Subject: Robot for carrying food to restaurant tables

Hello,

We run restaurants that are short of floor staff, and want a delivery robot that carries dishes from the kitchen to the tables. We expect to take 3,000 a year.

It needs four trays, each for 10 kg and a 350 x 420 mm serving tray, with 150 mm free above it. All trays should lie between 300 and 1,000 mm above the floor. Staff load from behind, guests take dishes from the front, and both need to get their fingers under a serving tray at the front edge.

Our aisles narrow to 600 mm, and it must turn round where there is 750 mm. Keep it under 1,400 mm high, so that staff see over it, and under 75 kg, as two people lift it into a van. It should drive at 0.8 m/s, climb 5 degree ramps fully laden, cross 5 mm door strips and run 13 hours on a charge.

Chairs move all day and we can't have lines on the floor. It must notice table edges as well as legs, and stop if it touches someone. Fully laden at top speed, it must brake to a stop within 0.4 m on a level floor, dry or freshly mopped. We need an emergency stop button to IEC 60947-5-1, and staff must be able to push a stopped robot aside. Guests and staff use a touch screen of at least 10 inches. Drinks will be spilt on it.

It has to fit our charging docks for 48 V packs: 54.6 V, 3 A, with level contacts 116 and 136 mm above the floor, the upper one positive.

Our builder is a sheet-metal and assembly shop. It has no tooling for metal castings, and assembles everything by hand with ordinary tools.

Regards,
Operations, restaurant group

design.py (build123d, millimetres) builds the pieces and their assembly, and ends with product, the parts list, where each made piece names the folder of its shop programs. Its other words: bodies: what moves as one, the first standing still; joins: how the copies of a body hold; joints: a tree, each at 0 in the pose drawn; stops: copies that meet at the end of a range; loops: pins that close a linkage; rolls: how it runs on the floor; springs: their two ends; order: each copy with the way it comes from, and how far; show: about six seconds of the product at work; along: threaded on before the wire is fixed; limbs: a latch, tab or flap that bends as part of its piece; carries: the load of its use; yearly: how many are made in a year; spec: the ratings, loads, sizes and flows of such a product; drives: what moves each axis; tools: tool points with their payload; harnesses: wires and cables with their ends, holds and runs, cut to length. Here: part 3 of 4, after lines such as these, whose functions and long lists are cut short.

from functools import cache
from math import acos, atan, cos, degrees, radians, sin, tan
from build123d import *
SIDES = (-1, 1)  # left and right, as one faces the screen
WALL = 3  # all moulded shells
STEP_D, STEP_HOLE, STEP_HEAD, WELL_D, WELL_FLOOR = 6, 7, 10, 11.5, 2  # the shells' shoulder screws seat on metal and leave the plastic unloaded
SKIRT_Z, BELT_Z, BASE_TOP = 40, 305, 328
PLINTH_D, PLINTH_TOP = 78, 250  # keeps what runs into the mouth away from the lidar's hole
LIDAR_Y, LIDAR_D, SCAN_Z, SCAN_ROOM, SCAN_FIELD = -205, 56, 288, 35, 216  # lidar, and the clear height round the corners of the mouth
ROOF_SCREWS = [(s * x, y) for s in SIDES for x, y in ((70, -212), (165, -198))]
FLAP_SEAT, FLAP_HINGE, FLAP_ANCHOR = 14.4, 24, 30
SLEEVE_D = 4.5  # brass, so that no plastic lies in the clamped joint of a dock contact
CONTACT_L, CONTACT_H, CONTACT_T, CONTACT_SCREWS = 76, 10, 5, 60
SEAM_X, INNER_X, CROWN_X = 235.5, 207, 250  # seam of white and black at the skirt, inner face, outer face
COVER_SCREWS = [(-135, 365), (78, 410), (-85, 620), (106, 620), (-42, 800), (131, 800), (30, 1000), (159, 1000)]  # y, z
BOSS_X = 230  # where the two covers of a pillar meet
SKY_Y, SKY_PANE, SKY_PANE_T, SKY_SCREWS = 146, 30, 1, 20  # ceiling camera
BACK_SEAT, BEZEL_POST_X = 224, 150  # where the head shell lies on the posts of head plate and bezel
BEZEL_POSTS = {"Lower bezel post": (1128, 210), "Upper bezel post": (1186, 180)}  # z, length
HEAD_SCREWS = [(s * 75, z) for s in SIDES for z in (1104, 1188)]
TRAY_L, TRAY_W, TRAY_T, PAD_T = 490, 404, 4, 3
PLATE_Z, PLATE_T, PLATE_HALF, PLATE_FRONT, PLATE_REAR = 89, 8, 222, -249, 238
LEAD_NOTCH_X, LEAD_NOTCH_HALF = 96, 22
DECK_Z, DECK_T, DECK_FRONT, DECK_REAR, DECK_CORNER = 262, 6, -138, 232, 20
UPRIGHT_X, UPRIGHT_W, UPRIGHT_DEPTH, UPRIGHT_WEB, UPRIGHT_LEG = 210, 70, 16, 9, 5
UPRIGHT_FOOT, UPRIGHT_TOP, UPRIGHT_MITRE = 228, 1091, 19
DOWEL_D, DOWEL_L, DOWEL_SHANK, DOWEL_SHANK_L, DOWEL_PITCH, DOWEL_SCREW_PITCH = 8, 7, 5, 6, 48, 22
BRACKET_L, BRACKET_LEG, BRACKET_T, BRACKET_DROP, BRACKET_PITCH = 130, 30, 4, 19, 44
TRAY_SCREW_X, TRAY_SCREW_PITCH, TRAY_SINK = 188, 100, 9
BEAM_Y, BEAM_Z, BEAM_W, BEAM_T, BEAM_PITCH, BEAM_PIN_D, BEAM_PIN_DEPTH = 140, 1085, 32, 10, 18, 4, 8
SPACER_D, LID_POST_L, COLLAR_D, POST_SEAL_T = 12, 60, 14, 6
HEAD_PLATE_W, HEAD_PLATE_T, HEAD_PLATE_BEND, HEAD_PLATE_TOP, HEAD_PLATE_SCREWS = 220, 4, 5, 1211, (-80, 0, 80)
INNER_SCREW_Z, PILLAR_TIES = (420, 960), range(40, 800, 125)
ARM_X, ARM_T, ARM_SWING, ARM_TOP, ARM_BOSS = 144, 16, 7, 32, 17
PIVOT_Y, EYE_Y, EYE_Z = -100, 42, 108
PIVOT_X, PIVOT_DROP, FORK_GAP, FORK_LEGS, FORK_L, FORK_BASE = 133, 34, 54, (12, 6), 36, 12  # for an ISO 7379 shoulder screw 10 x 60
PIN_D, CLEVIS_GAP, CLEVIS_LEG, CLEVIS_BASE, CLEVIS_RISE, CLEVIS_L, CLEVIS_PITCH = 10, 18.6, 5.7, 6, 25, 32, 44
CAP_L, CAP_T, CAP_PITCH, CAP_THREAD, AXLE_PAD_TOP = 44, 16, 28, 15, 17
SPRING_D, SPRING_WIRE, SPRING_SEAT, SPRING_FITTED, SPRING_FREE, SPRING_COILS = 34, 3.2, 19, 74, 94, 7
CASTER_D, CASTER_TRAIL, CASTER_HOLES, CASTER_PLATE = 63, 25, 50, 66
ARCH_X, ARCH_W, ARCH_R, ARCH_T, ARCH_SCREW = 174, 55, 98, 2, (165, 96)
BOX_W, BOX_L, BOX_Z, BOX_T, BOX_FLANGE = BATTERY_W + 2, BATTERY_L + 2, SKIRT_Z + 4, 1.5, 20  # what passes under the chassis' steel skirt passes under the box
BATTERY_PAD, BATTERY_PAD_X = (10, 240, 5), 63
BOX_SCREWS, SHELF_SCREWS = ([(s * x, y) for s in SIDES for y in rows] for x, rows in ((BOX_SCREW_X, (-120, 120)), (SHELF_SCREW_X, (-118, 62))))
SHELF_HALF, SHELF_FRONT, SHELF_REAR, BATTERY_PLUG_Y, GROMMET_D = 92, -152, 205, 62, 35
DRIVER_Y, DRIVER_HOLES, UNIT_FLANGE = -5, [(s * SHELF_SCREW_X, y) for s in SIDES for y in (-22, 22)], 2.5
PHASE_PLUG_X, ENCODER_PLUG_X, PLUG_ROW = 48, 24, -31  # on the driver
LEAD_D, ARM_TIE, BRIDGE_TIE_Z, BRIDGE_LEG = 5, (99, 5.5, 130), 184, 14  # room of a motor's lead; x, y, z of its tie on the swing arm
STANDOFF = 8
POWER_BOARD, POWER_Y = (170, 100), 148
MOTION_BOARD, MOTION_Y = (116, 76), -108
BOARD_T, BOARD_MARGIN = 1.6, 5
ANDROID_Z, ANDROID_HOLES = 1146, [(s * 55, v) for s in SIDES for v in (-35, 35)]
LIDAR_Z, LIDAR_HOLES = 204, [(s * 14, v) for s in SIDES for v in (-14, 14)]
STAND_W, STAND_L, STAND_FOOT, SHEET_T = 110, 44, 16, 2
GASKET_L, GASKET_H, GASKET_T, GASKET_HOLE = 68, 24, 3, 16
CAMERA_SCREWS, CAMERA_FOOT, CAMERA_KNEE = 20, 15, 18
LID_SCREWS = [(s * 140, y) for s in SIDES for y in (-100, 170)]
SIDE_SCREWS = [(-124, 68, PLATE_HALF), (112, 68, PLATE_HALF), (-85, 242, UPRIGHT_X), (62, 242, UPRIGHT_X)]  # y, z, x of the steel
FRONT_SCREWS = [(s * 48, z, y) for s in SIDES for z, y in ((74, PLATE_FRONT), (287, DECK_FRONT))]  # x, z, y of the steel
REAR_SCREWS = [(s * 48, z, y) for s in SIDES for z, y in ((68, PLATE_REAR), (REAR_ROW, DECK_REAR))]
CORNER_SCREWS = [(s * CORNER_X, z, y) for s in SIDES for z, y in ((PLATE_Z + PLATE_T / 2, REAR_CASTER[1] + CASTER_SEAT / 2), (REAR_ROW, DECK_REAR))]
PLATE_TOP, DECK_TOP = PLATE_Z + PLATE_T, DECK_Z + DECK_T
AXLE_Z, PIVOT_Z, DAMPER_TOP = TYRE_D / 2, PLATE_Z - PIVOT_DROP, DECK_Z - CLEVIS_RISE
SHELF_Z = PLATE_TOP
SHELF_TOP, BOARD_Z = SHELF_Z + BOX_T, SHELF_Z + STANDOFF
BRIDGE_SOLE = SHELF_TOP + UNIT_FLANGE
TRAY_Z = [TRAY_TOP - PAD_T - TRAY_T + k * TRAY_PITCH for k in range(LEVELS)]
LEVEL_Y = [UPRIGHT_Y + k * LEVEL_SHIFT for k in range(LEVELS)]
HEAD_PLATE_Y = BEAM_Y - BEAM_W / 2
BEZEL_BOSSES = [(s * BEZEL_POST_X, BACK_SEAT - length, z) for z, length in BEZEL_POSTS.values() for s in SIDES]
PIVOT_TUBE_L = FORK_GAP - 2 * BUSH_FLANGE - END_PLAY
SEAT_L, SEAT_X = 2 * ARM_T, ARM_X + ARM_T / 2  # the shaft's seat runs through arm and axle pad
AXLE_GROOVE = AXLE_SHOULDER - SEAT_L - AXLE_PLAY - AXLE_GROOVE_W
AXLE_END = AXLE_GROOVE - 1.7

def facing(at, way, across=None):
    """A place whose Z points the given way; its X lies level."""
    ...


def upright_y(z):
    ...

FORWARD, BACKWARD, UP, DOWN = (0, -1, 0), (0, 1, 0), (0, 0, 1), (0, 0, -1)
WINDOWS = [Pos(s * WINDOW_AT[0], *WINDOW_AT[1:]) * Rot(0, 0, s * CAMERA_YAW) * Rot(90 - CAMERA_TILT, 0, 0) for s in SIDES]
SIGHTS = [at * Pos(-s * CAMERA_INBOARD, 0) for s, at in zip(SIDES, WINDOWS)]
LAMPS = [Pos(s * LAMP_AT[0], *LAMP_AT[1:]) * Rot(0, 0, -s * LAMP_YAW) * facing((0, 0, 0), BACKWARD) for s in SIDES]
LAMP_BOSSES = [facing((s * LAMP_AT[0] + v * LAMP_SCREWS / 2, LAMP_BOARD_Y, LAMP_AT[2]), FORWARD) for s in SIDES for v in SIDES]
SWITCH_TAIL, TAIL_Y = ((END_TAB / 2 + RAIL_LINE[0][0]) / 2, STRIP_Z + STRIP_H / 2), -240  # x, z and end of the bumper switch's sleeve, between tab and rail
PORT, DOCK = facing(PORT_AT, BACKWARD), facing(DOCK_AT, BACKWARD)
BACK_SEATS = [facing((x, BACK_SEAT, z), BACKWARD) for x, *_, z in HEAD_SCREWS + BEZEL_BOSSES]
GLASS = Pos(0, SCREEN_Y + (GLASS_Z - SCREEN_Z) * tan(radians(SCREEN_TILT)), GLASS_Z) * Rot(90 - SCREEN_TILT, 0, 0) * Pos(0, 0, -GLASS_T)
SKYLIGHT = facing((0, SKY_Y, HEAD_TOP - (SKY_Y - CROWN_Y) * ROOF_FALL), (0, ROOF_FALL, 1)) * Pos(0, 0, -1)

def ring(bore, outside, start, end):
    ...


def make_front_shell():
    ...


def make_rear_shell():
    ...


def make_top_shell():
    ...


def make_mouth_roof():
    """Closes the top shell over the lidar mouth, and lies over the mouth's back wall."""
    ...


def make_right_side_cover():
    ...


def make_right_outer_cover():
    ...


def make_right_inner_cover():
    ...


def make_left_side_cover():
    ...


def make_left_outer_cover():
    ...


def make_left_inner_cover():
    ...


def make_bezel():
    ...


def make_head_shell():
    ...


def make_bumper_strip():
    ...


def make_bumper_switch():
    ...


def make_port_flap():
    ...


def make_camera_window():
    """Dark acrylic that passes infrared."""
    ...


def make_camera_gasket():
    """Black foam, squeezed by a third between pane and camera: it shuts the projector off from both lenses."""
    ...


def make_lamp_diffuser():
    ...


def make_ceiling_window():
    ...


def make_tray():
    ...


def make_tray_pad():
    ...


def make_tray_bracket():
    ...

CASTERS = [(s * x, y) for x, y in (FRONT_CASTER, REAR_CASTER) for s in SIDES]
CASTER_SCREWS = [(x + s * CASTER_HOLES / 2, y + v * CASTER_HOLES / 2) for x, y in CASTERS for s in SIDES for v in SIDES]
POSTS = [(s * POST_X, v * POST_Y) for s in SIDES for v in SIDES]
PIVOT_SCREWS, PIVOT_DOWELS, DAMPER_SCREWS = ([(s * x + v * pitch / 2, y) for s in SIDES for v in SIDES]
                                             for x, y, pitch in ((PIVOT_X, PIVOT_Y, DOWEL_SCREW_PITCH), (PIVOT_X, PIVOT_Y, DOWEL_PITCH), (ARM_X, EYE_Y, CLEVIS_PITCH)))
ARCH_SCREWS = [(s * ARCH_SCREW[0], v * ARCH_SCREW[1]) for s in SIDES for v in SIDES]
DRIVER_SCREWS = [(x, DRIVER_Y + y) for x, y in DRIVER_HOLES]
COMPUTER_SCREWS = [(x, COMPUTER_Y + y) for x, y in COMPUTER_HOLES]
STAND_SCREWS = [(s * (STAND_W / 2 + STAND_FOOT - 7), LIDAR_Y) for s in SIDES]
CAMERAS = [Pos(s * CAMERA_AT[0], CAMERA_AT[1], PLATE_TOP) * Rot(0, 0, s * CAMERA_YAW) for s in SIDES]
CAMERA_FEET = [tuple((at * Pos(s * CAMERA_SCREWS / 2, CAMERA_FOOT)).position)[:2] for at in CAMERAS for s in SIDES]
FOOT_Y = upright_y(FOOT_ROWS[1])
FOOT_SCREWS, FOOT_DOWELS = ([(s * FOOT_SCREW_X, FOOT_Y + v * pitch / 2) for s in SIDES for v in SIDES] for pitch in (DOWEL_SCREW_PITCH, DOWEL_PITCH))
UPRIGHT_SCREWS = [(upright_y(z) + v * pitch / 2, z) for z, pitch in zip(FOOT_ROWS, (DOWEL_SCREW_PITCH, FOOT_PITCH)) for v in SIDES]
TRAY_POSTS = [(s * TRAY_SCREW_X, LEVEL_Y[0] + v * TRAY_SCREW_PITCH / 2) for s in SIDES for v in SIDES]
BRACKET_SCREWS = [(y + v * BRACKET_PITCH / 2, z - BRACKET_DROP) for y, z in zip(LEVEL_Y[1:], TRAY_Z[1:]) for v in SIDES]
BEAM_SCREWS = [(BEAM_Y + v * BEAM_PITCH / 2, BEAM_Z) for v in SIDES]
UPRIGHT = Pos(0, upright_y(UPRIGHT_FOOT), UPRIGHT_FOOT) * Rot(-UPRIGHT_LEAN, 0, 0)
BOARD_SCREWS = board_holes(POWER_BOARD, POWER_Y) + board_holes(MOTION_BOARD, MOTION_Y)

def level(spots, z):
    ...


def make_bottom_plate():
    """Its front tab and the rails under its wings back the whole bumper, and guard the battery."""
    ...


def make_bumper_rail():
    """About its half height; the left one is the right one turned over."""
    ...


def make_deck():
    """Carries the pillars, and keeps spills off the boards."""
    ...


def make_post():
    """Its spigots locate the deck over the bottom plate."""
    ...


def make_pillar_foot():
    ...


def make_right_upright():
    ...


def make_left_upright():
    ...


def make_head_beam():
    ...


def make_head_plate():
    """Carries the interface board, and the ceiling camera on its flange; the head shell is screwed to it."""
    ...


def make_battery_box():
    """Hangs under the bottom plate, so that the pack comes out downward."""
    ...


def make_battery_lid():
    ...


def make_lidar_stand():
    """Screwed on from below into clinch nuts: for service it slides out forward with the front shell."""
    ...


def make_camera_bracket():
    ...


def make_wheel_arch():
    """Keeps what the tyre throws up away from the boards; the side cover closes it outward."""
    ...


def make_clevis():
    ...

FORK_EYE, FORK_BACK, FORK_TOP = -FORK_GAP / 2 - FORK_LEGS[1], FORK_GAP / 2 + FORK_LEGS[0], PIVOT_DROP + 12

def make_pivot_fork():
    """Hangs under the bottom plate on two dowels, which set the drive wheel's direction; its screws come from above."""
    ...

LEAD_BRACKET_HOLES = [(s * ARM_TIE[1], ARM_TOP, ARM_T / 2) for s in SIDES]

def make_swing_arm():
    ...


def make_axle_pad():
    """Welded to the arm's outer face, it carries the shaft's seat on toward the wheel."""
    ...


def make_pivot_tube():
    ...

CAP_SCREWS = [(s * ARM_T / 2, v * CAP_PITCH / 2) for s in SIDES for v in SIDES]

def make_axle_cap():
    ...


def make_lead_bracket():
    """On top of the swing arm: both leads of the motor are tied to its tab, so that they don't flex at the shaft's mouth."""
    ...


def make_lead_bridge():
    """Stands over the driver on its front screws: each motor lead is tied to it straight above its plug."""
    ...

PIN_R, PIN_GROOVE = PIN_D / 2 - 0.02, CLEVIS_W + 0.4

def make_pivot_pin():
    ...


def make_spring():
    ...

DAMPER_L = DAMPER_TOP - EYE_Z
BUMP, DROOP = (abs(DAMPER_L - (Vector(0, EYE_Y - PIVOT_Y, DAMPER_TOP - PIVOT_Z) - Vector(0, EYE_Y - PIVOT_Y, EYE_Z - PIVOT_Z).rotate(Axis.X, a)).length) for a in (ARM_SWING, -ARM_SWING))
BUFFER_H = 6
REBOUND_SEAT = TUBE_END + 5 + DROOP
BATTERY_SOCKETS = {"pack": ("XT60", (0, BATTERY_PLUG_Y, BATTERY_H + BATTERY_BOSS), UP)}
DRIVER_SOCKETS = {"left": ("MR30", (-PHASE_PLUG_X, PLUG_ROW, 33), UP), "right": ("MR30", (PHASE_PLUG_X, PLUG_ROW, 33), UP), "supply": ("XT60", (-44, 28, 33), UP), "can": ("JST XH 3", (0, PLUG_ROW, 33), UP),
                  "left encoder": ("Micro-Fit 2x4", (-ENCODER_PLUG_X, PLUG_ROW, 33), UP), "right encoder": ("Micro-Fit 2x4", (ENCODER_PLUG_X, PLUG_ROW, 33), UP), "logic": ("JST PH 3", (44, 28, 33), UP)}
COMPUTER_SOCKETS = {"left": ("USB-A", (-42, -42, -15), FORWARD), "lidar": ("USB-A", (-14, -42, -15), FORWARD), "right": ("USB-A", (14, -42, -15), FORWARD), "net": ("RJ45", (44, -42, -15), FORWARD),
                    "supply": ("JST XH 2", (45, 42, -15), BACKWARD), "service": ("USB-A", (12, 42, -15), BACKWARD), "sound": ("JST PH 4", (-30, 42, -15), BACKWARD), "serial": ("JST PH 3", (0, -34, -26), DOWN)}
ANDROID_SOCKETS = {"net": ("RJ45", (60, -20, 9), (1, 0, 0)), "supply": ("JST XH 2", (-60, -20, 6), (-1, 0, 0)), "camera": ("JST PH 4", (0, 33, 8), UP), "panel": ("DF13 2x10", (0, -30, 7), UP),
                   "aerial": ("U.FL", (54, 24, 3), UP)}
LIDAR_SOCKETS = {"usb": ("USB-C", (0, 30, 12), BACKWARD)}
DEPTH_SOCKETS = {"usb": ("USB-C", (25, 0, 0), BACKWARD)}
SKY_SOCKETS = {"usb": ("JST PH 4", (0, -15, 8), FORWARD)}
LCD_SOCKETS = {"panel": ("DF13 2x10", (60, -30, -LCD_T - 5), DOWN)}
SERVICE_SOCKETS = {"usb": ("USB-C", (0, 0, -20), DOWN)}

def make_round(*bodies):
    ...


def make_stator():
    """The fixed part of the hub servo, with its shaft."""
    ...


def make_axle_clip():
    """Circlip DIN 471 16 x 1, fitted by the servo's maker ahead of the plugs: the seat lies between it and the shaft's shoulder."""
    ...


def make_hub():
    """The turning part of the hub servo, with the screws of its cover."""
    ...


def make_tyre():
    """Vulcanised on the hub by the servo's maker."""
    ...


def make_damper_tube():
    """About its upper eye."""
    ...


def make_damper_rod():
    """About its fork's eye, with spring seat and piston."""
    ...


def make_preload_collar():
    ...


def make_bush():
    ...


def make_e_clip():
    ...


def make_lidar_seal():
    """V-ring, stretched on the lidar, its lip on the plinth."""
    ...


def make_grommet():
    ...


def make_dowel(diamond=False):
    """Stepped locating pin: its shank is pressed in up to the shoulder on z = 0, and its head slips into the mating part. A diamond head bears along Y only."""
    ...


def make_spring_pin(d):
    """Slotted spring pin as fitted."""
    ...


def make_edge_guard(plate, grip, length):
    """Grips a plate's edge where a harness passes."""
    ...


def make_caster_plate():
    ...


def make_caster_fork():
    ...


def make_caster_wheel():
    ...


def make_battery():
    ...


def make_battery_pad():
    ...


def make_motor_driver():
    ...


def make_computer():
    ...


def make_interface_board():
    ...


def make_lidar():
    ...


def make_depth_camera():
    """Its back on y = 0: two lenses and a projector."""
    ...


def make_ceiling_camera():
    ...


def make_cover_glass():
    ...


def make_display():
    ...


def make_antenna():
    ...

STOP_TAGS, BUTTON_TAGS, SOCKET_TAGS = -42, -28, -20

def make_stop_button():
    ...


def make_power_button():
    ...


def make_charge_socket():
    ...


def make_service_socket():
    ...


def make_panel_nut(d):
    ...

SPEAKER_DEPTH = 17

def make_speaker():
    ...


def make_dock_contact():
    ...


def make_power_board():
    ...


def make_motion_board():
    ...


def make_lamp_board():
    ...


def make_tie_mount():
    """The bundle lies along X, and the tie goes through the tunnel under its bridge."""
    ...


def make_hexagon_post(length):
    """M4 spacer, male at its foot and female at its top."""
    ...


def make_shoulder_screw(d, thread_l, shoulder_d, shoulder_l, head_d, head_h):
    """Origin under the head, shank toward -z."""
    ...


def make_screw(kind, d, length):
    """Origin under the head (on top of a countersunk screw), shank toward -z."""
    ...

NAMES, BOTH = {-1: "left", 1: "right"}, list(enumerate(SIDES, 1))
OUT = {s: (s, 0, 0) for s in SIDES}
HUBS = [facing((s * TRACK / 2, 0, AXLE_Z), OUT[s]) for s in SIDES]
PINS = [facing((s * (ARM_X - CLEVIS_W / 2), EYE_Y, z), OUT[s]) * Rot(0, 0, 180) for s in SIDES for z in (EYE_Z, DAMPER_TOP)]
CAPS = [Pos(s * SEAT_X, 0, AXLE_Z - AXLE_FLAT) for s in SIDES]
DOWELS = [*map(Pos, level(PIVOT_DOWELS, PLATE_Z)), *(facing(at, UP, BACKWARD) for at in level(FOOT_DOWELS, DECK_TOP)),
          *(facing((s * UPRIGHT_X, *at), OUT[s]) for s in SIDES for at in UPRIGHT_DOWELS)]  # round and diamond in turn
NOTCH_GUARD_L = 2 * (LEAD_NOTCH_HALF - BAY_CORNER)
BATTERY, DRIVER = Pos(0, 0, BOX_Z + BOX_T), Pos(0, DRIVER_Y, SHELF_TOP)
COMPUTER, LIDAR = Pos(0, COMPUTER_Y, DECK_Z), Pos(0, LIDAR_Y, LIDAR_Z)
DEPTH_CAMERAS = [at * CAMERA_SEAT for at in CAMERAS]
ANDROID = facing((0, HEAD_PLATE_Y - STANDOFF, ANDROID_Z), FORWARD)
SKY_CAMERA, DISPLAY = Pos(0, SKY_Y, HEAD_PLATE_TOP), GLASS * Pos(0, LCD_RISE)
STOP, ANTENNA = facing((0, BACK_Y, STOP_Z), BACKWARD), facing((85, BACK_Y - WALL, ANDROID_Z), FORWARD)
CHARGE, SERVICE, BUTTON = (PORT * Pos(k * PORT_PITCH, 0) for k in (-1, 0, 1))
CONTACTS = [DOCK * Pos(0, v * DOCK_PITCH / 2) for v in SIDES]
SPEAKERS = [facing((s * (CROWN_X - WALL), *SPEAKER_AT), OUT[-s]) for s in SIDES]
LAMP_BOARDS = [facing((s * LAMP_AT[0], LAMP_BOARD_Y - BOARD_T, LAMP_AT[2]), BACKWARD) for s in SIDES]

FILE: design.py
# Cable tie mounts: the piece that each sticks on, and its place
TIES = {
    **{f"{NAMES[s]} pillar {k}": (f"{NAMES[s].title()} upright", UPRIGHT * facing((s * (UPRIGHT_X + UPRIGHT_DEPTH / 2), -UPRIGHT_W / 2, run), FORWARD, UP))
       for s in SIDES for k, run in enumerate(PILLAR_TIES, 1)},
    **{f"{NAMES[s]} {name}": ("Deck", facing((s * x, y, DECK_Z), DOWN, Vector(1, 0).rotate(Axis.Z, s * turn)))
       for name, x, y, turn in (("deck", 150, -50, 0), ("speaker", 150, 92, 0), ("nose", 50, -105, -55)) for s in SIDES},
    "riser": ("Deck", facing((-95, 60, DECK_Z), DOWN, BACKWARD)),
    "tail": ("Deck", facing((-104, 175, DECK_Z), DOWN, BACKWARD)),
    "stern": ("Deck", facing((-20, 205, DECK_Z), DOWN)),
    "cross": ("Deck", facing((80, 92, DECK_Z), DOWN)),
    **{f"{NAMES[s]} lid {k}": ("Battery lid", facing((s * 84, y, SHELF_TOP), UP, BACKWARD)) for s in SIDES for k, y in ((1, -15), (2, 45))},
    "bumper": ("Bottom plate", facing((70, -173, PLATE_TOP), UP, BACKWARD)),
    "head": ("Head plate", facing((-98, HEAD_PLATE_Y - HEAD_PLATE_T, 1116), FORWARD, UP)),
}

# Screws: standard, diameter, length, and for each copy the face under its head. Threadlocker in the running gear only: it cracks PC-ABS
SCREWS = {
    "Caster screw": ("ISO7380", 6, 10, [facing(at, DOWN) for at in level(CASTER_SCREWS, PLATE_Z - 3)]),
    "Clevis screw": ("ISO4762", 6, 12, [facing(at, DOWN) for at in level(DAMPER_SCREWS, DECK_Z - CLEVIS_BASE)]),
    "Fork screw": ("ISO4762", 6, 20, [*map(Pos, level(PIVOT_SCREWS, PLATE_TOP))]),
    "Cap screw": ("ISO4762", 6, 30, [cap * facing(at, DOWN) for cap in CAPS for at in level(CAP_SCREWS, -CAP_T)]),
    "Lead bracket screw": ("ISO7380", 4, 8, [Pos(s * ARM_X, y, AXLE_Z + ARM_TOP + SHEET_T) for s in SIDES for y, _, _ in LEAD_BRACKET_HOLES]),
    "Post screw": ("ISO7380-2", 8, 20, [*(facing(at, DOWN) for at in level(POSTS, PLATE_Z)), *map(Pos, level(POSTS, DECK_TOP))]),
    "Box screw": ("ISO7380", 5, 8, [facing(at, DOWN) for at in level(BOX_SCREWS, PLATE_Z - BOX_T)]),
    "Shelf screw": ("ISO7380", 4, 8, [*map(Pos, level(SHELF_SCREWS, SHELF_TOP))]),
    "Driver screw": ("ISO7380", 4, 12, [*map(Pos, level(DRIVER_SCREWS[::2], BRIDGE_SOLE + SHEET_T) + level(DRIVER_SCREWS[1::2], BRIDGE_SOLE))]),
    "Stand screw": ("ISO7380", 4, 12, [facing(at, DOWN) for at in level(STAND_SCREWS, PLATE_Z)]),
    "Unit screw": ("ISO7380", 4, 8, [*map(Pos, level(CAMERA_FEET, PLATE_TOP + SHEET_T)), *(facing(at, DOWN) for at in level(COMPUTER_SCREWS, DECK_Z - UNIT_FLANGE))]),
    "Board screw": ("ISO7380", 3, 6, [*map(Pos, level(BOARD_SCREWS, BOARD_Z + BOARD_T)), *(ANDROID * Pos(at) for at in level(ANDROID_HOLES, BOARD_T))]),
    "Sensor screw": ("ISO7380", 3, 8, [*(LIDAR * facing(at, DOWN) for at in level(LIDAR_HOLES, -SHEET_T)), *(at * facing((s * CAMERA_SCREWS / 2, SHEET_T, 0), BACKWARD) for at in DEPTH_CAMERAS for s in SIDES),
                                       *(SKY_CAMERA * facing((s * SKY_SCREWS / 2, 0, -HEAD_PLATE_T), DOWN) for s in SIDES)]),
    "Foot screw": ("ISO7380", 6, 12, [facing(at, DOWN) for at in level(FOOT_SCREWS, DECK_Z)]),
    "Upright screw": ("ISO4762", 6, 16, [facing((s * (UPRIGHT_X + UPRIGHT_WEB), *at), OUT[s]) for s in SIDES for at in UPRIGHT_SCREWS]),
    "Beam screw": ("ISO4762", 5, 20, [facing((s * (UPRIGHT_X + UPRIGHT_WEB), *at), OUT[s]) for s in SIDES for at in BEAM_SCREWS]),
    "Head plate screw": ("ISO7380", 4, 10, [facing((x, HEAD_PLATE_Y - HEAD_PLATE_T, BEAM_Z), FORWARD) for x in HEAD_PLATE_SCREWS]),
    "Cover screw": ("TAPPING", 3.5, 9.5, [facing((s * (BOSS_X - 2), *at), OUT[-s]) for s in SIDES for at in COVER_SCREWS]),
    "Roof screw": ("TAPPING", 3.5, 9.5, [facing(at, DOWN) for at in level(ROOF_SCREWS, BELT_Z)]),
    "Lamp screw": ("TAPPING", 2.9, 8, [at * Pos(0, 0, BOARD_T) for at in LAMP_BOSSES]),
    "Contact screw": ("ISO7380", 3, 8, [at * facing((s * CONTACT_SCREWS / 2, 0, -WALL), DOWN) for at in CONTACTS for s in SIDES]),
    "Bracket screw": ("ISO7380", 6, 16, [facing((s * (INNER_X - BRACKET_T), *at), OUT[-s]) for s in SIDES for at in BRACKET_SCREWS]),
    "Tray screw": ("ISO10642", 4, 10, [Pos(s * TRAY_SCREW_X, y + v * TRAY_SCREW_PITCH / 2, z + TRAY_T) for y, z in zip(LEVEL_Y, TRAY_Z) for s in SIDES for v in SIDES]),
}

# Shoulder screws: thread and its length, shoulder and its length, head and its height; and the face under each head
SHELL_STEP = (4, 6, STEP_D, WELL_FLOOR, STEP_HEAD, 2)
SHOULDER_SCREWS = {
    "Pivot bolt": ((8, 13, PIN_D - 0.03, FORK_GAP + FORK_LEGS[1], 16, 7), [facing((s * (PIVOT_X - FORK_EYE), PIVOT_Y, PIVOT_Z), OUT[s]) for s in SIDES]),
    "Shell screw": (SHELL_STEP, [*(facing((x, y - WELL_FLOOR, z), FORWARD) for x, z, y in FRONT_SCREWS), *(facing((x, y + WELL_FLOOR, z), BACKWARD) for x, z, y in REAR_SCREWS + CORNER_SCREWS),
                                 *(facing((s * (x + WELL_FLOOR), y, z), OUT[s]) for s in SIDES for y, z, x in SIDE_SCREWS), *map(Pos, level(LID_SCREWS, DECK_TOP + LID_POST_L + WELL_FLOOR))]),
    "Arch screw": (SHELL_STEP, [*map(Pos, level(ARCH_SCREWS, PLATE_TOP + WELL_FLOOR))]),
    "Head screw": (SHELL_STEP, [at * Pos(0, 0, WELL_FLOOR) for at in BACK_SEATS[:4]]),
    "Bezel screw": (SHELL_STEP, [at * Pos(0, 0, WELL_FLOOR) for at in BACK_SEATS[4:]]),
    "Inner cover screw": ((4, 8, STEP_D, WALL, STEP_HEAD, 2), [facing((s * INNER_X, upright_y(z), z), OUT[-s]) for s in SIDES for z in INNER_SCREW_Z]),
}

# Hexagon spacers: length, and the face under each
HEXAGON_POSTS = {
    "Tray post": (TRAY_Z[0] - DECK_TOP, [*map(Pos, level(TRAY_POSTS, DECK_TOP))]),
    "Lid post": (LID_POST_L, [*map(Pos, level(LID_SCREWS, DECK_TOP))]),
    "Head post": (BACK_SEAT - HEAD_PLATE_Y, [facing((x, HEAD_PLATE_Y, z), BACKWARD) for x, z in HEAD_SCREWS]),
    **{name: (length, [facing(at, BACKWARD) for at in BEZEL_BOSSES if at[2] == z]) for name, (z, length) in BEZEL_POSTS.items()},
}


def placed(places, piece):
    return [at * piece for at in places]


def tie_mounts(which):
    """The copy of one mount, or the copies on one piece."""
    return [f"Tie mount-{n}" for n, (name, (host, _)) in enumerate(TIES.items(), 1) if which in (name, host)]


def screws(name):
    if name in SHOULDER_SCREWS:
        return placed(SHOULDER_SCREWS[name][1], make_shoulder_screw(*SHOULDER_SCREWS[name][0]))
    return placed(SCREWS[name][3], make_screw(*SCREWS[name][:3]))


def hexagon_posts(name):
    return placed(HEXAGON_POSTS[name][1], make_hexagon_post(HEXAGON_POSTS[name][0]))


if __name__ == "__main__":
    assembly = Compound(children=[
        Pos() * make_bottom_plate(),  # Bottom plate-1
        *placed([Pos(0, 0, (SKIRT_Z + PLATE_Z) / 2) * Rot(0, 90 - 90 * s, 0) for s in SIDES], make_bumper_rail()),  # Bumper rail
        Pos() * make_deck(),  # Deck-1
        *placed(map(Pos, level(POSTS, PLATE_TOP)), make_post()),  # Post
        *placed([Pos(s * ARM_X, EYE_Y, DECK_Z) * Rot(180, 0, 90 - 90 * s) for s in SIDES], make_clevis()),  # Clevis
        *placed([Pos(s * PIVOT_X, PIVOT_Y, PLATE_Z) * Rot(180, 0, 90 + 90 * s) for s in SIDES], make_pivot_fork()),  # Pivot fork
        *placed([facing((s * ARM_X - ARM_T / 2, 0, AXLE_Z), OUT[1]) for s in SIDES], make_swing_arm()),  # Swing arm
        *placed([facing((s * PIVOT_X, PIVOT_Y, PIVOT_Z), OUT[s]) for s in SIDES], make_pivot_tube()),  # Pivot tube
        *placed([facing((s * SEAT_X, 0, AXLE_Z), OUT[s]) for s in SIDES], make_axle_pad()),  # Axle pad
        *placed(CAPS, make_axle_cap()),  # Axle cap
        *placed([Pos(s * ARM_X, 0, AXLE_Z + ARM_TOP) * Rot(0, 0, 90 - 90 * s) for s in SIDES], make_lead_bracket()),  # Lead bracket
        *placed([facing((s * PIVOT_X + v * PIVOT_TUBE_L / 2, PIVOT_Y, PIVOT_Z), OUT[v]) for s in SIDES for v in SIDES], make_bush()),  # Bush
        *placed(PINS, make_pivot_pin()),  # Pivot pin
        *placed([at * Pos(0, 0, PIN_GROOVE + 0.02) for at in PINS], make_e_clip()),  # E clip
        *placed([Pos(s * ARM_X, EYE_Y, DAMPER_TOP) for s in SIDES], make_damper_tube()),  # Damper tube
        *placed([Pos(s * ARM_X, EYE_Y, EYE_Z) for s in SIDES], make_damper_rod()),  # Damper rod
        *placed([Pos(s * ARM_X, EYE_Y, EYE_Z + SPRING_SEAT) for s in SIDES], make_round(ring(8, 24, 0, BUFFER_H))),  # Damper buffer
        *placed([Pos(s * ARM_X, EYE_Y, EYE_Z + REBOUND_SEAT) for s in SIDES], make_round(ring(8, 17, 0, BUFFER_H))),  # Rebound buffer
        *placed([Pos(s * ARM_X, EYE_Y, EYE_Z + SPRING_SEAT) for s in SIDES], make_spring()),  # Spring
        *placed([Pos(s * ARM_X, EYE_Y, EYE_Z + SPRING_SEAT + SPRING_FITTED) for s in SIDES], make_preload_collar()),  # Preload collar
        *placed(HUBS, make_stator()),  # Stator
        *placed([at * Pos(0, 0, AXLE_GROOVE) for at in HUBS], make_axle_clip()),  # Axle clip
        *placed(HUBS, make_hub()),  # Hub
        *placed(HUBS, make_tyre()),  # Tyre
        *placed([Pos(s * ARCH_X, 0, PLATE_TOP) * Rot(0, 0, 90 - 90 * s) for s in SIDES], make_wheel_arch()),  # Wheel arch
        *placed(map(Pos, level(CASTERS, 0)), make_caster_plate()),  # Caster plate
        *placed(map(Pos, level(CASTERS, 0)), make_caster_fork()),  # Caster fork
        *placed([facing((x, y + CASTER_TRAIL, CASTER_D / 2), OUT[1]) for x, y in CASTERS], make_caster_wheel()),  # Caster wheel
        Pos() * make_battery_box(),  # Battery box-1
        BATTERY * make_battery(),  # Battery-1
        *placed([Pos(s * BATTERY_PAD_X, 0, PLATE_Z - BATTERY_PAD[2]) for s in SIDES], make_battery_pad()),  # Battery pad

        Pos(0, 0, SHELF_Z) * make_battery_lid(),  # Battery lid-1
        Pos(0, BATTERY_PLUG_Y, SHELF_Z) * make_grommet(),  # Battery grommet-1
        *placed([*map(Pos, level(BOARD_SCREWS, SHELF_Z)), *(ANDROID * Pos(at) for at in level(ANDROID_HOLES, -STANDOFF))], make_round(ring(3, 4.2, 0, STANDOFF))),  # Standoff
        Pos(0, POWER_Y, BOARD_Z) * make_power_board(),  # Power board-1
        Pos(0, MOTION_Y, BOARD_Z) * make_motion_board(),  # Motion board-1
        DRIVER * make_motor_driver(),  # Motor driver-1
        Pos() * make_lead_bridge(),  # Lead bridge-1
        COMPUTER * make_computer(),  # Computer-1
        Pos(0, LIDAR_Y, PLATE_TOP) * make_lidar_stand(),  # Lidar stand-1
        *placed(map(Pos, level(STAND_SCREWS, PLATE_TOP + SHEET_T)), make_round(ring(4, 5.4, -0.9, 0), ring(4, 7.9, 0, 2))),  # Clinch nut
        LIDAR * make_lidar(),  # Lidar-1
        Pos(0, LIDAR_Y, PLINTH_TOP) * make_lidar_seal(),  # Lidar seal-1
        *placed(CAMERAS, make_camera_bracket()),  # Camera bracket
        *placed(DEPTH_CAMERAS, make_depth_camera()),  # Depth camera
        *placed([Pos(s * UPRIGHT_X, FOOT_Y, DECK_TOP) * Rot(0, 0, 90 - 90 * s) for s in SIDES], make_pillar_foot()),  # Pillar foot
        Pos(-UPRIGHT_X, 0) * UPRIGHT * make_left_upright(),  # Left upright-1
        Pos(UPRIGHT_X, 0) * UPRIGHT * make_right_upright(),  # Right upright-1
        *placed(DOWELS[::2], make_dowel()),  # Dowel
        *placed(DOWELS[1::2], make_dowel(diamond=True)),  # Diamond dowel
        *placed([facing((s * (UPRIGHT_X - BEAM_PIN_DEPTH), BEAM_Y, BEAM_Z), OUT[s]) for s in SIDES], make_spring_pin(BEAM_PIN_D)),  # Beam pin
        *placed([at for _, at in TIES.values()], make_tie_mount()),  # Tie mount
        *placed([Pos(s * (UPRIGHT_X - DECK_T / 2), -47, UPRIGHT_FOOT) for s in SIDES], make_edge_guard(DECK_T, 8.5, 32)),  # Edge guard
        *placed([facing((s * LEAD_NOTCH_X, 0, PLATE_Z + PLATE_T / 2), OUT[-s], UP) for s in SIDES], make_edge_guard(PLATE_T, 3.5, NOTCH_GUARD_L)),  # Notch guard
        Pos() * make_front_shell(),  # Front shell-1
        Pos() * make_rear_shell(),  # Rear shell-1
        Pos() * make_top_shell(),  # Top shell-1
        Pos() * make_mouth_roof(),  # Mouth roof-1
        *hexagon_posts("Lid post"),  # Lid post
        *placed(map(Pos, level(TRAY_POSTS, (BASE_TOP + TRAY_Z[0]) / 2)), make_round(Solid.make_torus((COLLAR_D + POST_SEAL_T) / 2, POST_SEAL_T / 2))),  # Post seal
        Pos() * make_left_side_cover(),  # Left side cover-1
        Pos() * make_right_side_cover(),  # Right side cover-1
        Pos() * make_left_outer_cover(),  # Left outer cover-1
        Pos() * make_right_outer_cover(),  # Right outer cover-1
        Pos() * make_left_inner_cover(),  # Left inner cover-1
        Pos() * make_right_inner_cover(),  # Right inner cover-1
        Pos() * make_bumper_strip(),  # Bumper strip-1
        Pos() * make_bumper_switch(),  # Bumper switch-1
        *placed(WINDOWS, make_camera_window()),  # Camera window
        *placed([at * Pos(0, 0, -GASKET_T) for at in SIGHTS], make_camera_gasket()),  # Camera gasket
        *placed(LAMPS, make_lamp_diffuser()),  # Lamp diffuser
        *placed(LAMP_BOARDS, make_lamp_board()),  # Lamp board
        PORT * Pos(0, 0, FLAP_SEAT) * make_port_flap(),  # Port flap-1
        CHARGE * make_charge_socket(),  # Charge socket-1
        SERVICE * make_service_socket(),  # Service socket-1
        BUTTON * make_power_button(),  # Power button-1
        *placed([at * Pos(0, 0, -WALL) for at in (CHARGE, BUTTON)], make_panel_nut(16)),  # Panel nut
        SERVICE * Pos(0, 0, -WALL) * make_panel_nut(12),  # Service nut-1
        *placed(CONTACTS, make_dock_contact()),  # Dock contact
        *placed([at * Pos(s * CONTACT_SCREWS / 2, 0) for at in CONTACTS for s in SIDES], make_round(ring(3.2, SLEEVE_D, -WALL, 0))),  # Contact sleeve
        *placed(SPEAKERS, make_speaker()),  # Speaker
        Pos(0, BEAM_Y, BEAM_Z) * make_head_beam(),  # Head beam-1
        Pos() * make_head_plate(),  # Head plate-1
        Pos() * make_head_shell(),  # Head shell-1
        Pos() * make_bezel(),  # Bezel-1
        *placed([facing(at, BACKWARD) for at in BEZEL_BOSSES], make_round(ring(4, 5, -8, 0))),  # Bezel insert
        *hexagon_posts("Lower bezel post"),  # Lower bezel post
        *hexagon_posts("Upper bezel post"),  # Upper bezel post
        *hexagon_posts("Head post"),  # Head post
        GLASS * make_cover_glass(),  # Cover glass-1
        DISPLAY * make_display(),  # Display-1
        ANDROID * make_interface_board(),  # Interface computer-1
        SKY_CAMERA * make_ceiling_camera(),  # Ceiling camera-1
        SKYLIGHT * make_ceiling_window(),  # Ceiling window-1
        ANTENNA * make_antenna(),  # Antenna-1
        STOP * make_stop_button(),  # Stop button-1
        STOP * Pos(0, 0, -WALL) * make_panel_nut(22),  # Stop nut-1
        *hexagon_posts("Tray post"),  # Tray post
        *placed([facing((s * INNER_X, *at), OUT[s]) for s in SIDES for at in BRACKET_SCREWS], make_round(ring(7.4, SPACER_D + 0.1, 0, WALL))),  # Spacer
        *placed([Pos(s * INNER_X, y, z) * Rot(0, 0, 90 - 90 * s) for s in SIDES for y, z in zip(LEVEL_Y[1:], TRAY_Z[1:])], make_tray_bracket()),  # Tray bracket
        *placed([Pos(0, 0, z) for z in TRAY_Z], make_tray()),  # Tray
        *placed([Pos(0, 0, z + TRAY_T) for z in TRAY_Z], make_tray_pad()),  # Tray pad
        *screws("Caster screw"),  # Caster screw
        *screws("Clevis screw"),  # Clevis screw
        *screws("Fork screw"),  # Fork screw
        *screws("Pivot bolt"),  # Pivot bolt
        *screws("Cap screw"),  # Cap screw
        *screws("Lead bracket screw"),  # Lead bracket screw
        *screws("Arch screw"),  # Arch screw
        *screws("Roof screw"),  # Roof screw
        *screws("Post screw"),  # Post screw
        *screws("Box screw"),  # Box screw
        *screws("Shelf screw"),  # Shelf screw
        *screws("Driver screw"),  # Driver screw
        *screws("Stand screw"),  # Stand screw
        *screws("Head screw"),  # Head screw
        *screws("Unit screw"),  # Unit screw
        *screws("Board screw"),  # Board screw
        *screws("Sensor screw"),  # Sensor screw
        *screws("Foot screw"),  # Foot screw
        *screws("Upright screw"),  # Upright screw
        *screws("Beam screw"),  # Beam screw
        *screws("Head plate screw"),  # Head plate screw
        *screws("Shell screw"),  # Shell screw
        *screws("Inner cover screw"),  # Inner cover screw
        *screws("Cover screw"),  # Cover screw
        *screws("Bezel screw"),  # Bezel screw
        *screws("Lamp screw"),  # Lamp screw
        *screws("Contact screw"),  # Contact screw
        *screws("Bracket screw"),  # Bracket screw
        *screws("Tray screw"),  # Tray screw
    ])


# ---------------------------------------------------------------- wiring
#
# Rails
#   BAT        battery, 48 V (39 to 54.6), 9 A, 15 A fuse toward the drives
#   DRIVE      BAT through relays K1 and K2 in series, 48 V, 8.3 A: motor driver. K1 precharges it through 100 ohm, then K2 closes
#              A diode across each relay leads braking current, 3 A at most, back to the battery even when the relays are open
#   KEY, VIN   BAT through a 3 A fuse and the power button, 48 V, 0.8 A: converters
#   PLUG, DOCK charger or dock through a diode each and a 5 A fuse, 54.6 V, 3 A; each is sensed ahead of its diode
#   +12V       converter U1, 2 A: navigation computer, the driver's logic and encoders, relay coils, U3
#   +12V_HEAD  converter U2, 0.9 A: interface computer, which feeds display and ceiling camera
#   +5V        converter U3, 0.3 A: motion board, turn lights
# Motors, sensors and buttons
#   Hub motors                     motor driver, by Left motor and Right motor; it is commanded over CAN, and brakes when the commands cease
#   Encoders and Hall sensors      motor driver, by the screened Left encoder and Right encoder; they stay live in a stop, by Driver logic
#   Stop button                    stop category 1, by Left pillar and Head: one contact in each relay's coil circuit, so that either cuts the drives; the second also goes to the
#                                  driver's stop input, which brakes with 6 Nm: 0.6 s and 0.24 m when laden. A capacitor on each coil keeps the battery on for 1 to 2.5 s meanwhile,
#                                  and the motion board opens the relays sooner, at standstill. Both contacts and DRIVE are read back over Control: a welded relay bars the next start
#                                  There is no holding brake: the stopped robot can be pushed, and creeps on a slope against its shorted windings
#   Bumper                         motion board J4, by Bumper; its end resistor shows a broken lead
#   Lidar and depth cameras        navigation computer, by USB
#   Ceiling camera and display     interface computer, by their own leads; the two computers meet over Right pillar

TIE_RISE = 4


def on(copy, by, place, at, out, **more):
    frame = Plane(place * facing(at, out))
    return {"on": copy, "by": by, "at": frame.origin, "out": frame.z_dir, "row": frame.x_dir, **more}


def socket(copy, place, table, name, **more):
    plug, at, out = table[name]
    return on(copy, plug, place, at, out, **more)


def driver(name, **more):
    return socket("Motor driver-1", DRIVER, DRIVER_SOCKETS, name, **more)


def computer(name, **more):
    return socket("Computer-1", COMPUTER, COMPUTER_SOCKETS, name, **more)


def android(name, **more):
    return socket("Interface computer-1", ANDROID, ANDROID_SOCKETS, name, **more)


def power(ref, **more):
    return {"board": "Power board-1", "ref": ref, **more}


def motion(ref, **more):
    return {"board": "Motion board-1", "ref": ref, **more}


def ties(bundle, *names):
    """Cable ties on the named mounts, round a bundle of this diameter."""
    frames = {name: Plane(TIES[name][1] * Pos(0, 0, TIE_RISE + bundle / 2 + 0.2)) for name in names}
    return {name: {"tie": tie_mounts(name)[0], "at": frame.origin, "along": frame.x_dir} for name, frame in frames.items()}


def pin_to_pin(a, b, *wires):
    return [[net, f"{a}.{pin}", f"{b}.{pin}", size, amps] for pin, (net, size, amps) in enumerate(wires, 1)]


def lead(name, after, a, b, way, wires=(), holds=None, cover=None, **cable):
    """A harness without branches: loose wires pin to pin, or one ready-made cable."""
    run = {"via": ["a", *way, "b"], **({"cover": cover} if cover else {})}
    return {"name": name, "after": after, "ends": {"a": a, "b": b}, "holds": holds or {}, "runs": [run],
            **({"cables": [{"from": "a", "to": "b", **cable}]} if cable else {"wires": pin_to_pin("a", "b", *wires)})}


def motor_leads(n, s):
    """Phases and the screened sensor cable come out of the shaft with their plugs on. Each is tied on the swing arm and above its plug, and the arch between takes the travel."""
    side = NAMES[s]
    tail = lambda v, **more: on(f"Stator-{n}", "lead", HUBS[n - 1], (s * v * 3.5, 0, AXLE_END), DOWN, **more)
    held = lambda v, plug_x: {"arm": {"tie": f"Lead bracket-{n}", "at": (s * ARM_TIE[0], v * ARM_TIE[1], ARM_TIE[2]), "along": UP},
                              "bridge": {"tie": "Lead bridge-1", "at": (s * plug_x, DRIVER_Y + PLUG_ROW, BRIDGE_TIE_Z), "along": DOWN}}
    phases = [(f"{side}_{phase}".upper(), f"AWG20 {colour} silicone", 4.2) for phase, colour in zip("UVW", ("yellow", "green", "blue"))]
    signals = {"5V": "red", "0V": "black", "A": "white", "B": "grey", "HALL_U": "yellow", "HALL_V": "green", "HALL_W": "blue", "SCREEN": "brown"}
    return [lead(f"{side.title()} motor", "Driver screw-4", tail(-1, row=UP, pitch=1.9), driver(side, keyed="label"), [63, "arm", 138, (s * 76, -19, 208), "bridge", 43], phases, held(-1, PHASE_PLUG_X), "braid"),
            lead(f"{side.title()} encoder", "Driver screw-4", tail(1), driver(f"{side} encoder", keyed="label"), [63, "arm", 174, (s * 64, -13, 219), "bridge", 45], holds=held(1, ENCODER_PLUG_X),
                 kind="8x0.08 screened robot cable", d=4.6, cores=[[f"{side.upper()}_{net}", str(pin), str(pin), colour, 0.1] for pin, (net, colour) in enumerate(signals.items(), 1)])]


def up_pillar(s, last):
    """From under the deck, round its flange and up the front of the upright into the head."""
    first, *rest = pillar_mounts(s)
    return [f"{NAMES[s]} deck", 155, (s * 178, -48, 243), (s * 194, -42, 218), (s * 218, -34, 224), first, *(step for name in rest for step in (PILLAR_TIES.step + 1, name)),
            last, (s * 216, 84, 1050), (s * 199, 100, 1074), (s * 176, 113, 1086)]


def pillar_mounts(s):
    return [f"{NAMES[s]} pillar {k + 1}" for k in range(len(PILLAR_TIES))]


def pillar_ties(s, bundle, *more):
    return ties(bundle, f"{NAMES[s]} deck", *pillar_mounts(s), *more)


HEAD_WIRES = [("+12V_HEAD", "AWG22 red", 0.9), ("GND", "AWG22 black", 0.9), ("+12V", "AWG24 orange", 0.1), ("STOP_A", "AWG24 yellow", 0.1), ("+12V", "AWG24 brown", 0.1), ("STOP_B", "AWG24 white", 0.1)]
CONTROL_SIGNALS = {"BAT_SENSE": "white", "DRIVE_SENSE": "grey", "PLUG_SENSE": "green", "DOCK_SENSE": "brown", "STOP_A_SENSE": "yellow", "STOP_B_SENSE": "orange", "ENABLE_A": "blue", "ENABLE_B": "violet"}
HEAD_PLUG = (-138, 108, 1102)
USB = {"kind": "USB cable", "d": 3.5, "amps": 0.6}

HARNESSES = [
    *motor_leads(1, -1), *motor_leads(2, 1),
    # The battery's lead is long enough to lower the pack clear of the base and unplug it
    lead("Battery", "Box screw-4", socket("Battery-1", BATTERY, BATTERY_SOCKETS, "pack", row=OUT[-1], keyed="label"), power("J1", keyed="label"), [230, (2, 58, 175), (4, 84, 214), (2, 112, 180)],
         [("GND", "AWG14 black silicone", 9), ("BAT", "AWG14 red silicone", 9)]),
    lead("Drive supply", "Driver screw-4", power("J2", keyed="label"), driver("supply", keyed="label"), [135, (-44, 66, 175)], [("GND", "AWG14 black silicone", 8.3), ("DRIVE", "AWG14 red silicone", 8.3)]),
    lead("Control", "Driver screw-4", power("J5"), motion("J1"), [85, (70, 92, 132), "right lid 2", 62, "right lid 1", 116, (84, -46, 112), (55, -72, 134)],
         [("+5V", "AWG24 red", 0.3), ("GND", "AWG24 black", 0.3), *((net, f"AWG26 {colour}", 0.01) for net, colour in CONTROL_SIGNALS.items())],
         ties(5.4, "right lid 1", "right lid 2"), "braid"),
    lead("Driver logic", "Driver screw-4", power("J7"), driver("logic"), [135, (34, 66, 168)], [("+12V", "AWG24 red", 0.2), ("GND", "AWG24 black", 0.2), ("STOP_B", "AWG24 white", 0.01)], cover="twisted"),
    lead("CAN", "Driver screw-4", motion("J2"), driver("can"), [92, (-16, -56, 154)], [("CANH", "AWG24 yellow", 0.05), ("CANL", "AWG24 green", 0.05), ("GND", "AWG24 black", 0.05)], cover="twisted"),
    lead("Serial", "@deck", motion("J3", keyed="label"), computer("serial", keyed="label"), [150], [("TX>RX", "AWG26 white", 0.01), ("RX>TX", "AWG26 green", 0.01), ("GND", "AWG26 black", 0.01)], cover="twisted"),
    lead("Computer supply", "@deck", power("J4"), computer("supply"), [150, (42, 104, 225)], [("+12V", "AWG22 red", 1.6), ("GND", "AWG22 black", 1.6)], cover="twisted"),
    lead("Lidar", "@deck", computer("lidar", keyed="label"), socket("Lidar-1", LIDAR, LIDAR_SOCKETS, "usb"), [150], **USB),
    *(lead(f"{NAMES[s].title()} camera", "@deck", computer(NAMES[s], keyed="label"), socket(f"Depth camera-{n}", DEPTH_CAMERAS[n - 1], DEPTH_SOCKETS, "usb"),
           [80 + 5 * s, f"{NAMES[s]} nose", 140 + 5 * s], holds=ties(USB["d"], f"{NAMES[s]} nose"), **USB) for n, s in BOTH),
    lead("Bumper", "@front", on("Bumper switch-1", "lead", Pos(), (SWITCH_TAIL[0], TAIL_Y, SWITCH_TAIL[1]), BACKWARD, pitch=1.2), motion("J4"),
         [118, (67, -234, 75), (68, -233, 101), (70, -205, 107), "bumper", 80, (64, -156, 126)], [("BUMPER", "AWG26 brown", 0.01), ("GND", "AWG26 black", 0.01)], ties(2, "bumper")),
    lead("Left pillar", "Beam screw-2", power("J3"), {"by": "Micro-Fit 2x3", "at": HEAD_PLUG, "out": OUT[-1], "mates": "Head.in"},
         [185, (-86, 112, 225), "riser", 150, (-100, -25, 256), *up_pillar(-1, 140)], HEAD_WIRES, pillar_ties(-1, 5, "riser"), "braid"),
    lead("Right pillar", "Beam screw-4", computer("net"), android("net"), [135, (62, -64, 250), *up_pillar(1, 210), (130, 108, 1116)], holds=pillar_ties(1, 3.8), kind="Cat6 slim patch cable", d=3.8, amps=0.1),
    {"name": "Head", "after": "Stop nut-1",
     "ends": {"in": {"by": "Micro-Fit 2x3", "at": HEAD_PLUG, "out": OUT[1], "mates": "Left pillar.b"}, "board": android("supply", after="Head screw-4"),
              **{name: on("Stop button-1", "spade 2.8", STOP, (0, 5 * v, STOP_TAGS + 5), DOWN, pitch=10) for name, v in zip(("first", "second"), SIDES)}},
     "holds": {"head": {**ties(4, "head")["head"], "after": "Head screw-4"}, "stop": {"at": (-42, 146, 1153), "along": OUT[1]}},
     "runs": [["in", 42, "head"], ["head", 55, (-80, 110, 1136), "board"], ["head", 165, (-108, 108, 1140), (-124, 124, 1138), (-90, 146, 1144), "stop"], ["stop", 60, "first"], ["stop", 62, "second"]],
     "wires": [[net, f"in.{pin}", to, size, amps] for pin, (to, (net, size, amps)) in enumerate(zip(("board.1", "board.2", "first.1", "first.2", "second.1", "second.2"), HEAD_WIRES), 1)]},
    lead("Ceiling camera", "Sensor screw-10", android("camera"), socket("Ceiling camera-1", SKY_CAMERA, SKY_SOCKETS, "usb"), [85, (0, 88, 1198)],
         [("VBUS", "AWG28 red", 0.2), ("D-", "AWG28 white", 0.01), ("D+", "AWG28 green", 0.01), ("GND", "AWG28 black", 0.2)], cover="twisted"),
    lead("Display", "Beam screw-4", android("panel"), socket("Display-1", DISPLAY, LCD_SOCKETS, "panel"), [175, (10, 62, 1130), (70, 62, 1120)], kind="eDP cable with touch and backlight", d=3.5, amps=0.5),
    lead("Antenna", "Head screw-4", on("Antenna-1", "lead", ANTENNA, (20, 0, 1), UP), android("aerial", exit=OUT[1], row=UP),
         [200, (122, 160, 1150), (124, 120, 1160), (100, 108, 1170)], kind="1.13 coax", d=1.13, amps=0.01),
    {"name": "Rear panel", "after": "Contact screw-4",
     "ends": {"board": power("J6", after="@rear"), "socket": on("Charge socket-1", "solder", CHARGE, (0, 0, SOCKET_TAGS), DOWN, pitch=7),
              "button": on("Power button-1", "solder", BUTTON, (0, 0, BUTTON_TAGS), DOWN, pitch=7),
              **{pole: on(f"Contact screw-{n}", "ring M3", CONTACTS[v], (s * CONTACT_SCREWS / 2, 0, -WALL), (s, 0, 0), row=FORWARD) for pole, n, v, s in (("minus", 1, 0, -1), ("plus", 3, 1, -1))}},
     "holds": {"fork": {"at": (0, 176, 165), "along": UP}, "dock": {"at": (58, 215, 140), "along": BACKWARD}},
     "runs": [["board", 70, (0, 160, 140), "fork"], ["fork", 65, "socket"], ["fork", 55, "button"], ["fork", 100, (35, 180, 175), "dock"], ["dock", 60, "minus"], ["dock", 50, "plus"]],
     "wires": [["PLUG", "board.1", "socket.1", "AWG18 red silicone", 3], ["GND", "board.2", "socket.2", "AWG18 black silicone", 3],
               ["DOCK", "board.3", "plus.1", "AWG18 red silicone", 3], ["GND", "board.4", "minus.1", "AWG18 black silicone", 3],
               ["KEY", "board.5", "button.1", "AWG20 orange silicone", 0.8], ["VIN", "board.6", "button.2", "AWG20 yellow silicone", 0.8]]},
    lead("Service", "Bezel screw-4", computer("service"), socket("Service socket-1", SERVICE, SERVICE_SOCKETS, "usb"), [190, (-25, 150, 225)], **USB),
    {"name": "Turn lights", "after": "@deck",
     "ends": {"board": motion("J5"), **{NAMES[s]: {"board": f"Lamp board-{n}", "ref": "J1"} for n, s in BOTH}},
     "holds": ties(3.4, "left lid 1", "left lid 2", "tail", "stern"),
     "runs": [{"via": ["board", 110, (-68, -80, 132), "left lid 1", 62, "left lid 2", 240, (-104, 110, 130), (-104, 140, 240), "tail"], "cover": "braid"},
              ["tail", 130, (-130, 195, 215), "left"], ["tail", 105, "stern", 125, (35, 190, 230), "right"]],
     "wires": [wire for n, s in BOTH for wire in (["+5V", f"board.{2 * n - 1}", f"{NAMES[s]}.1", "AWG24 red", 0.08], [f"{NAMES[s].upper()}_LAMP>GND", f"board.{2 * n}", f"{NAMES[s]}.2", "AWG24 grey", 0.08])]},
    {"name": "Speakers", "after": "@deck",
     "ends": {"board": computer("sound"), **{NAMES[s]: on(f"Speaker-{n}", "spade 2.8", SPEAKERS[n - 1], (0, 0, SPEAKER_DEPTH + 1), UP, pitch=10) for n, s in BOTH}},
     "holds": ties(2.8, "left speaker", "cross", "right speaker"),
     "runs": [["board", 140, (-60, 98, 240), "left speaker"], ["board", 140, (0, 98, 238), "cross", 72, "right speaker"], *([f"{NAMES[s]} speaker", 150, (s * 182, 85, 225), NAMES[s]] for s in SIDES)],
     "wires": [[f"{NAMES[s].upper()}_SOUND{pole}", f"board.{2 * n + pin - 2}", f"{NAMES[s]}.{pin}", f"AWG24 {colour}", 0.9] for n, s in BOTH for pin, pole, colour in ((1, "+", "white"), (2, "-", "blue"))]},
]


# ---------------------------------------------------------------- product

BLACK, GLOSS, WHITE = "#19191c plastic", "#0e0e11 plastic", "#ecebe3 plastic"
MOTOR_NAME = "6.5 inch hub servo motor 48 V 200 W, 7 Nm rated, 18 Nm peak, IP65, with 172 mm tyre, Hall sensors, 4096-count encoder, circlip and plugged leads"
DAMPER_NAME = f"hydraulic shock absorber {DAMPER_L} mm, {BUMP + DROOP:.0f} stroke, fork end, with rubber bump and rebound stops"
CASTER_NAME = "swivel castor 63 mm, polyurethane tread, ball bearings, 60 kg"
DOWEL_NAME = f"hardened and ground stepped locating pin, head {DOWEL_D} f6 x {DOWEL_L}, shank {DOWEL_SHANK} r6 x {DOWEL_SHANK_L}"
SCREEN_NAME = "11.6 inch 1080p touch display 4 W with bonded cover glass"
CORNERS = ["front left", "front right", "rear left", "rear right"]


def made(name, material, finish):
    return {name: {"folder": name.lower().replace(" ", "_"), "material": material, "finish": finish}}


def bought(name, unit, finish, grams, **more):
    return {name: {"bought": unit, "finish": finish, "grams": grams, **more}}


def thread(male, d, pitch, start, way, length):
    return {"male": male, "d": d, "pitch": pitch, "from": start, "to": Vector(start) + Vector(way) * length}


def copies(name, first, count=1):
    return [f"{name}-{k}" for k in range(first, first + count)]


def put(names, way=UP, travel=30):
    return {"put": [names] if isinstance(names, str) else names, "from": way, "travel": travel}


def group(name, first, *steps):
    return {"group": name, "steps": [{"put": [first] if isinstance(first, str) else first}, *steps]}


def caster(n):
    return [put([f"Caster plate-{n}", f"Caster fork-{n}", f"Caster wheel-{n}"], DOWN, 50), put(copies("Caster screw", 4 * n - 3, 4), DOWN)]


def dowels(*numbers):
    return [f"{name}-{n}" for n in numbers for name in ("Dowel", "Diamond dowel")]


def drive_unit(n, s):
    """The welded arm of one side is bolted into its fork on the bench; both go under the plate, and the hub motor follows from below."""
    side = NAMES[s]
    return [
        group(f"{side} swing arm", f"Swing arm-{n}", put(f"Pivot tube-{n}", OUT[-s], 60), put(f"Axle pad-{n}", OUT[s]), put(f"Bush-{2 * n - 1}", OUT[-1]), put(f"Bush-{2 * n}", OUT[1])),
        group(f"{side} suspension", f"Pivot fork-{n}", put(dowels(n)), put(f"@{side} swing arm", DOWN, 80), put(f"Pivot bolt-{n}", OUT[s], 80)),
        put(f"@{side} suspension", DOWN, 80), put(copies("Fork screw", 2 * n - 1, 2)), put(f"Lead bracket-{n}"), put(copies("Lead bracket screw", 2 * n - 1, 2)),
        put([f"Stator-{n}", f"Axle clip-{n}", f"Hub-{n}", f"Tyre-{n}"], DOWN, 130), put(f"Axle cap-{n}", DOWN), put(copies("Cap screw", 4 * n - 3, 4), DOWN, 40),
    ]


def damper(n, s):
    """Slid in from behind once the deck is on, and held while it is pinned."""
    side = NAMES[s]
    return [group(f"{side} damper", [f"Damper tube-{n}", f"Damper rod-{n}", f"Damper buffer-{n}", f"Rebound buffer-{n}"], put(f"Spring-{n}", UP, 130), put(f"Preload collar-{n}", UP, 60)),
            {"put": [f"@{side} damper"], "path": [(0, 42, 0), (0, 0, 6), (0, 220, 0)]},
            put(copies("Pivot pin", 2 * n - 1, 2), OUT[-s], 36), put(f"E clip-{2 * n - 1}", DOWN, 15), put(f"E clip-{2 * n}", DOWN, 15)]


def pillar(n, s):
    side = NAMES[s]
    return [group(f"{side} lining", f"{side.title()} inner cover-1", put(copies("Spacer", 6 * n - 5, 6), OUT[-s])),
            group(f"{side} pillar", f"{side.title()} upright-1", put(tie_mounts(f"{side.title()} upright"), FORWARD), put(f"@{side} lining", OUT[-s], 60), put(copies("Inner cover screw", 2 * n - 1, 2), OUT[-s])),
            put(f"@{side} pillar", OUT[s], 80), put(copies("Upright screw", 4 * n - 3, 4), OUT[s])]


def flank(n, s):
    side = NAMES[s]
    return [group(f"{side} flank", f"{side.title()} side cover-1", put(f"Speaker-{n}", OUT[-s])), put(f"@{side} flank", OUT[s], 60), put(copies("Shell screw", 4 * n + 9, 4), OUT[s], 50),
            put(f"{side.title()} outer cover-1", OUT[s], 50), put(copies("Cover screw", 8 * n - 7, 8), OUT[-s], 40),
            put(copies("Tray bracket", 3 * n - 2, 3), OUT[-s]), put(copies("Bracket screw", 6 * n - 5, 6), OUT[-s])]


def running_gear(n, s):
    side = NAMES[s]
    return {
        f"{side} arm": [*(f"{name}-{n}" for name in ("Swing arm", "Pivot tube", "Axle pad", "Stator", "Axle clip", "Axle cap", "Lead bracket")), *copies("Bush", 2 * n - 1, 2),
                        *copies("Cap screw", 4 * n - 3, 4), *copies("Lead bracket screw", 2 * n - 1, 2), f"Pivot pin-{2 * n - 1}", f"E clip-{2 * n - 1}"],
        f"{side} wheel": [f"Hub-{n}", f"Tyre-{n}"],
        f"{side} damper": [f"Damper tube-{n}", f"Preload collar-{n}"],
        f"{side} damper rod": [f"Damper rod-{n}", f"Damper buffer-{n}", f"Rebound buffer-{n}"],
    }


def hinge(name, on, at, axis, **more):
    return {"name": name, "type": "hinge", "on": on, "moves": name, "at": at, "axis": axis, **more}


product = {
    "name": "Restaurant delivery robot",
    "yearly": 3000,
    "pieces": {
        **made("Bottom plate", "mild steel S235", "black paint"),
        **made("Bumper rail", "mild steel S235", "black paint"),
        **made("Deck", "mild steel S235", "zinc steel"),
        **made("Post", "free-cutting steel 11SMnPb30", "zinc steel"),
        **made("Clevis", "aluminium 6061-T6", "aluminium"),
        **made("Swing arm", "mild steel S235", "zinc steel"),
        **made("Pivot pin", "steel C45", "blackened steel"),
        **made("Spring", "spring steel", "#c0281e paint"),
        **made("Pivot fork", "aluminium 6061-T6", "aluminium"),
        **made("Pivot tube", "mild steel S235", "zinc steel"),
        **made("Axle pad", "mild steel S235", "zinc steel"),
        **made("Axle cap", "mild steel S235", "zinc steel"),
        **made("Lead bracket", "steel DC01", "zinc steel"),
        **made("Lead bridge", "steel DC01", "zinc steel"),
        **made("Wheel arch", "PP", BLACK),
        **made("Mouth roof", "ABS", BLACK),
        **made("Battery box", "steel DC01", "zinc steel"),
        **made("Battery lid", "steel DC01", "zinc steel"),
        **made("Battery pad", "foam", "black rubber"),
        **made("Lidar stand", "steel DC01", "zinc steel"),
        **made("Camera bracket", "steel DC01", "zinc steel"),
        **made("Pillar foot", "aluminium 6061-T6", "aluminium"),
        **made("Left upright", "aluminium 6061-T6", "aluminium"),
        **made("Right upright", "aluminium 6061-T6", "aluminium"),
        **made("Head beam", "aluminium 6061-T6", "aluminium"),
        **made("Head plate", "aluminium 5052-H32", "aluminium"),
        **made("Tray bracket", "steel DC01", "black paint"),
        **made("Tray", "aluminium 5052-H32", "#1b1b1e paint"),
        **made("Tray pad", "silicone", "#2a2a2e rubber"),
        **made("Front shell", "PC-ABS", BLACK),
        **made("Rear shell", "PC-ABS V0", BLACK),
        **made("Top shell", "PC-ABS", BLACK),
        **made("Left side cover", "PC-ABS", WHITE),
        **made("Right side cover", "PC-ABS", WHITE),
        **made("Left outer cover", "PC-ABS", WHITE),
        **made("Right outer cover", "PC-ABS", WHITE),
        **made("Left inner cover", "PC-ABS", BLACK),
        **made("Right inner cover", "PC-ABS", BLACK),
        **made("Head shell", "PC-ABS", GLOSS),
        **made("Bezel", "PC-ABS", GLOSS),
        **made("Bumper strip", "rubber EPDM", "black rubber"),
        **made("Port flap", "silicone", "black rubber"),
        **made("Camera window", "acrylic", "#3a0c22 plastic"),
        **made("Camera gasket", "foam", "black rubber"),
        **made("Lamp diffuser", "acrylic", "clear"),
        **made("Ceiling window", "acrylic", "clear"),
        **made("Dock contact", "brass C260", "nickel"),
        **made("Power board", "FR4", "green plastic"),
        **made("Motion board", "FR4", "green plastic"),
        **made("Lamp board", "FR4", "white plastic"),
        **bought("Bush", "flanged polymer plain bearing 10 x 12 x 12", "#d8c890 plastic", 1, material="PA6"),
        **bought("Damper tube", DAMPER_NAME, "blackened steel", 130, threads=[thread(True, 26, 1.5, (0, 0, -14), DOWN, 40)]),
        **bought("Damper rod", DAMPER_NAME, "steel", 85),
        **bought("Damper buffer", DAMPER_NAME, "black rubber", 3, material="rubber"),
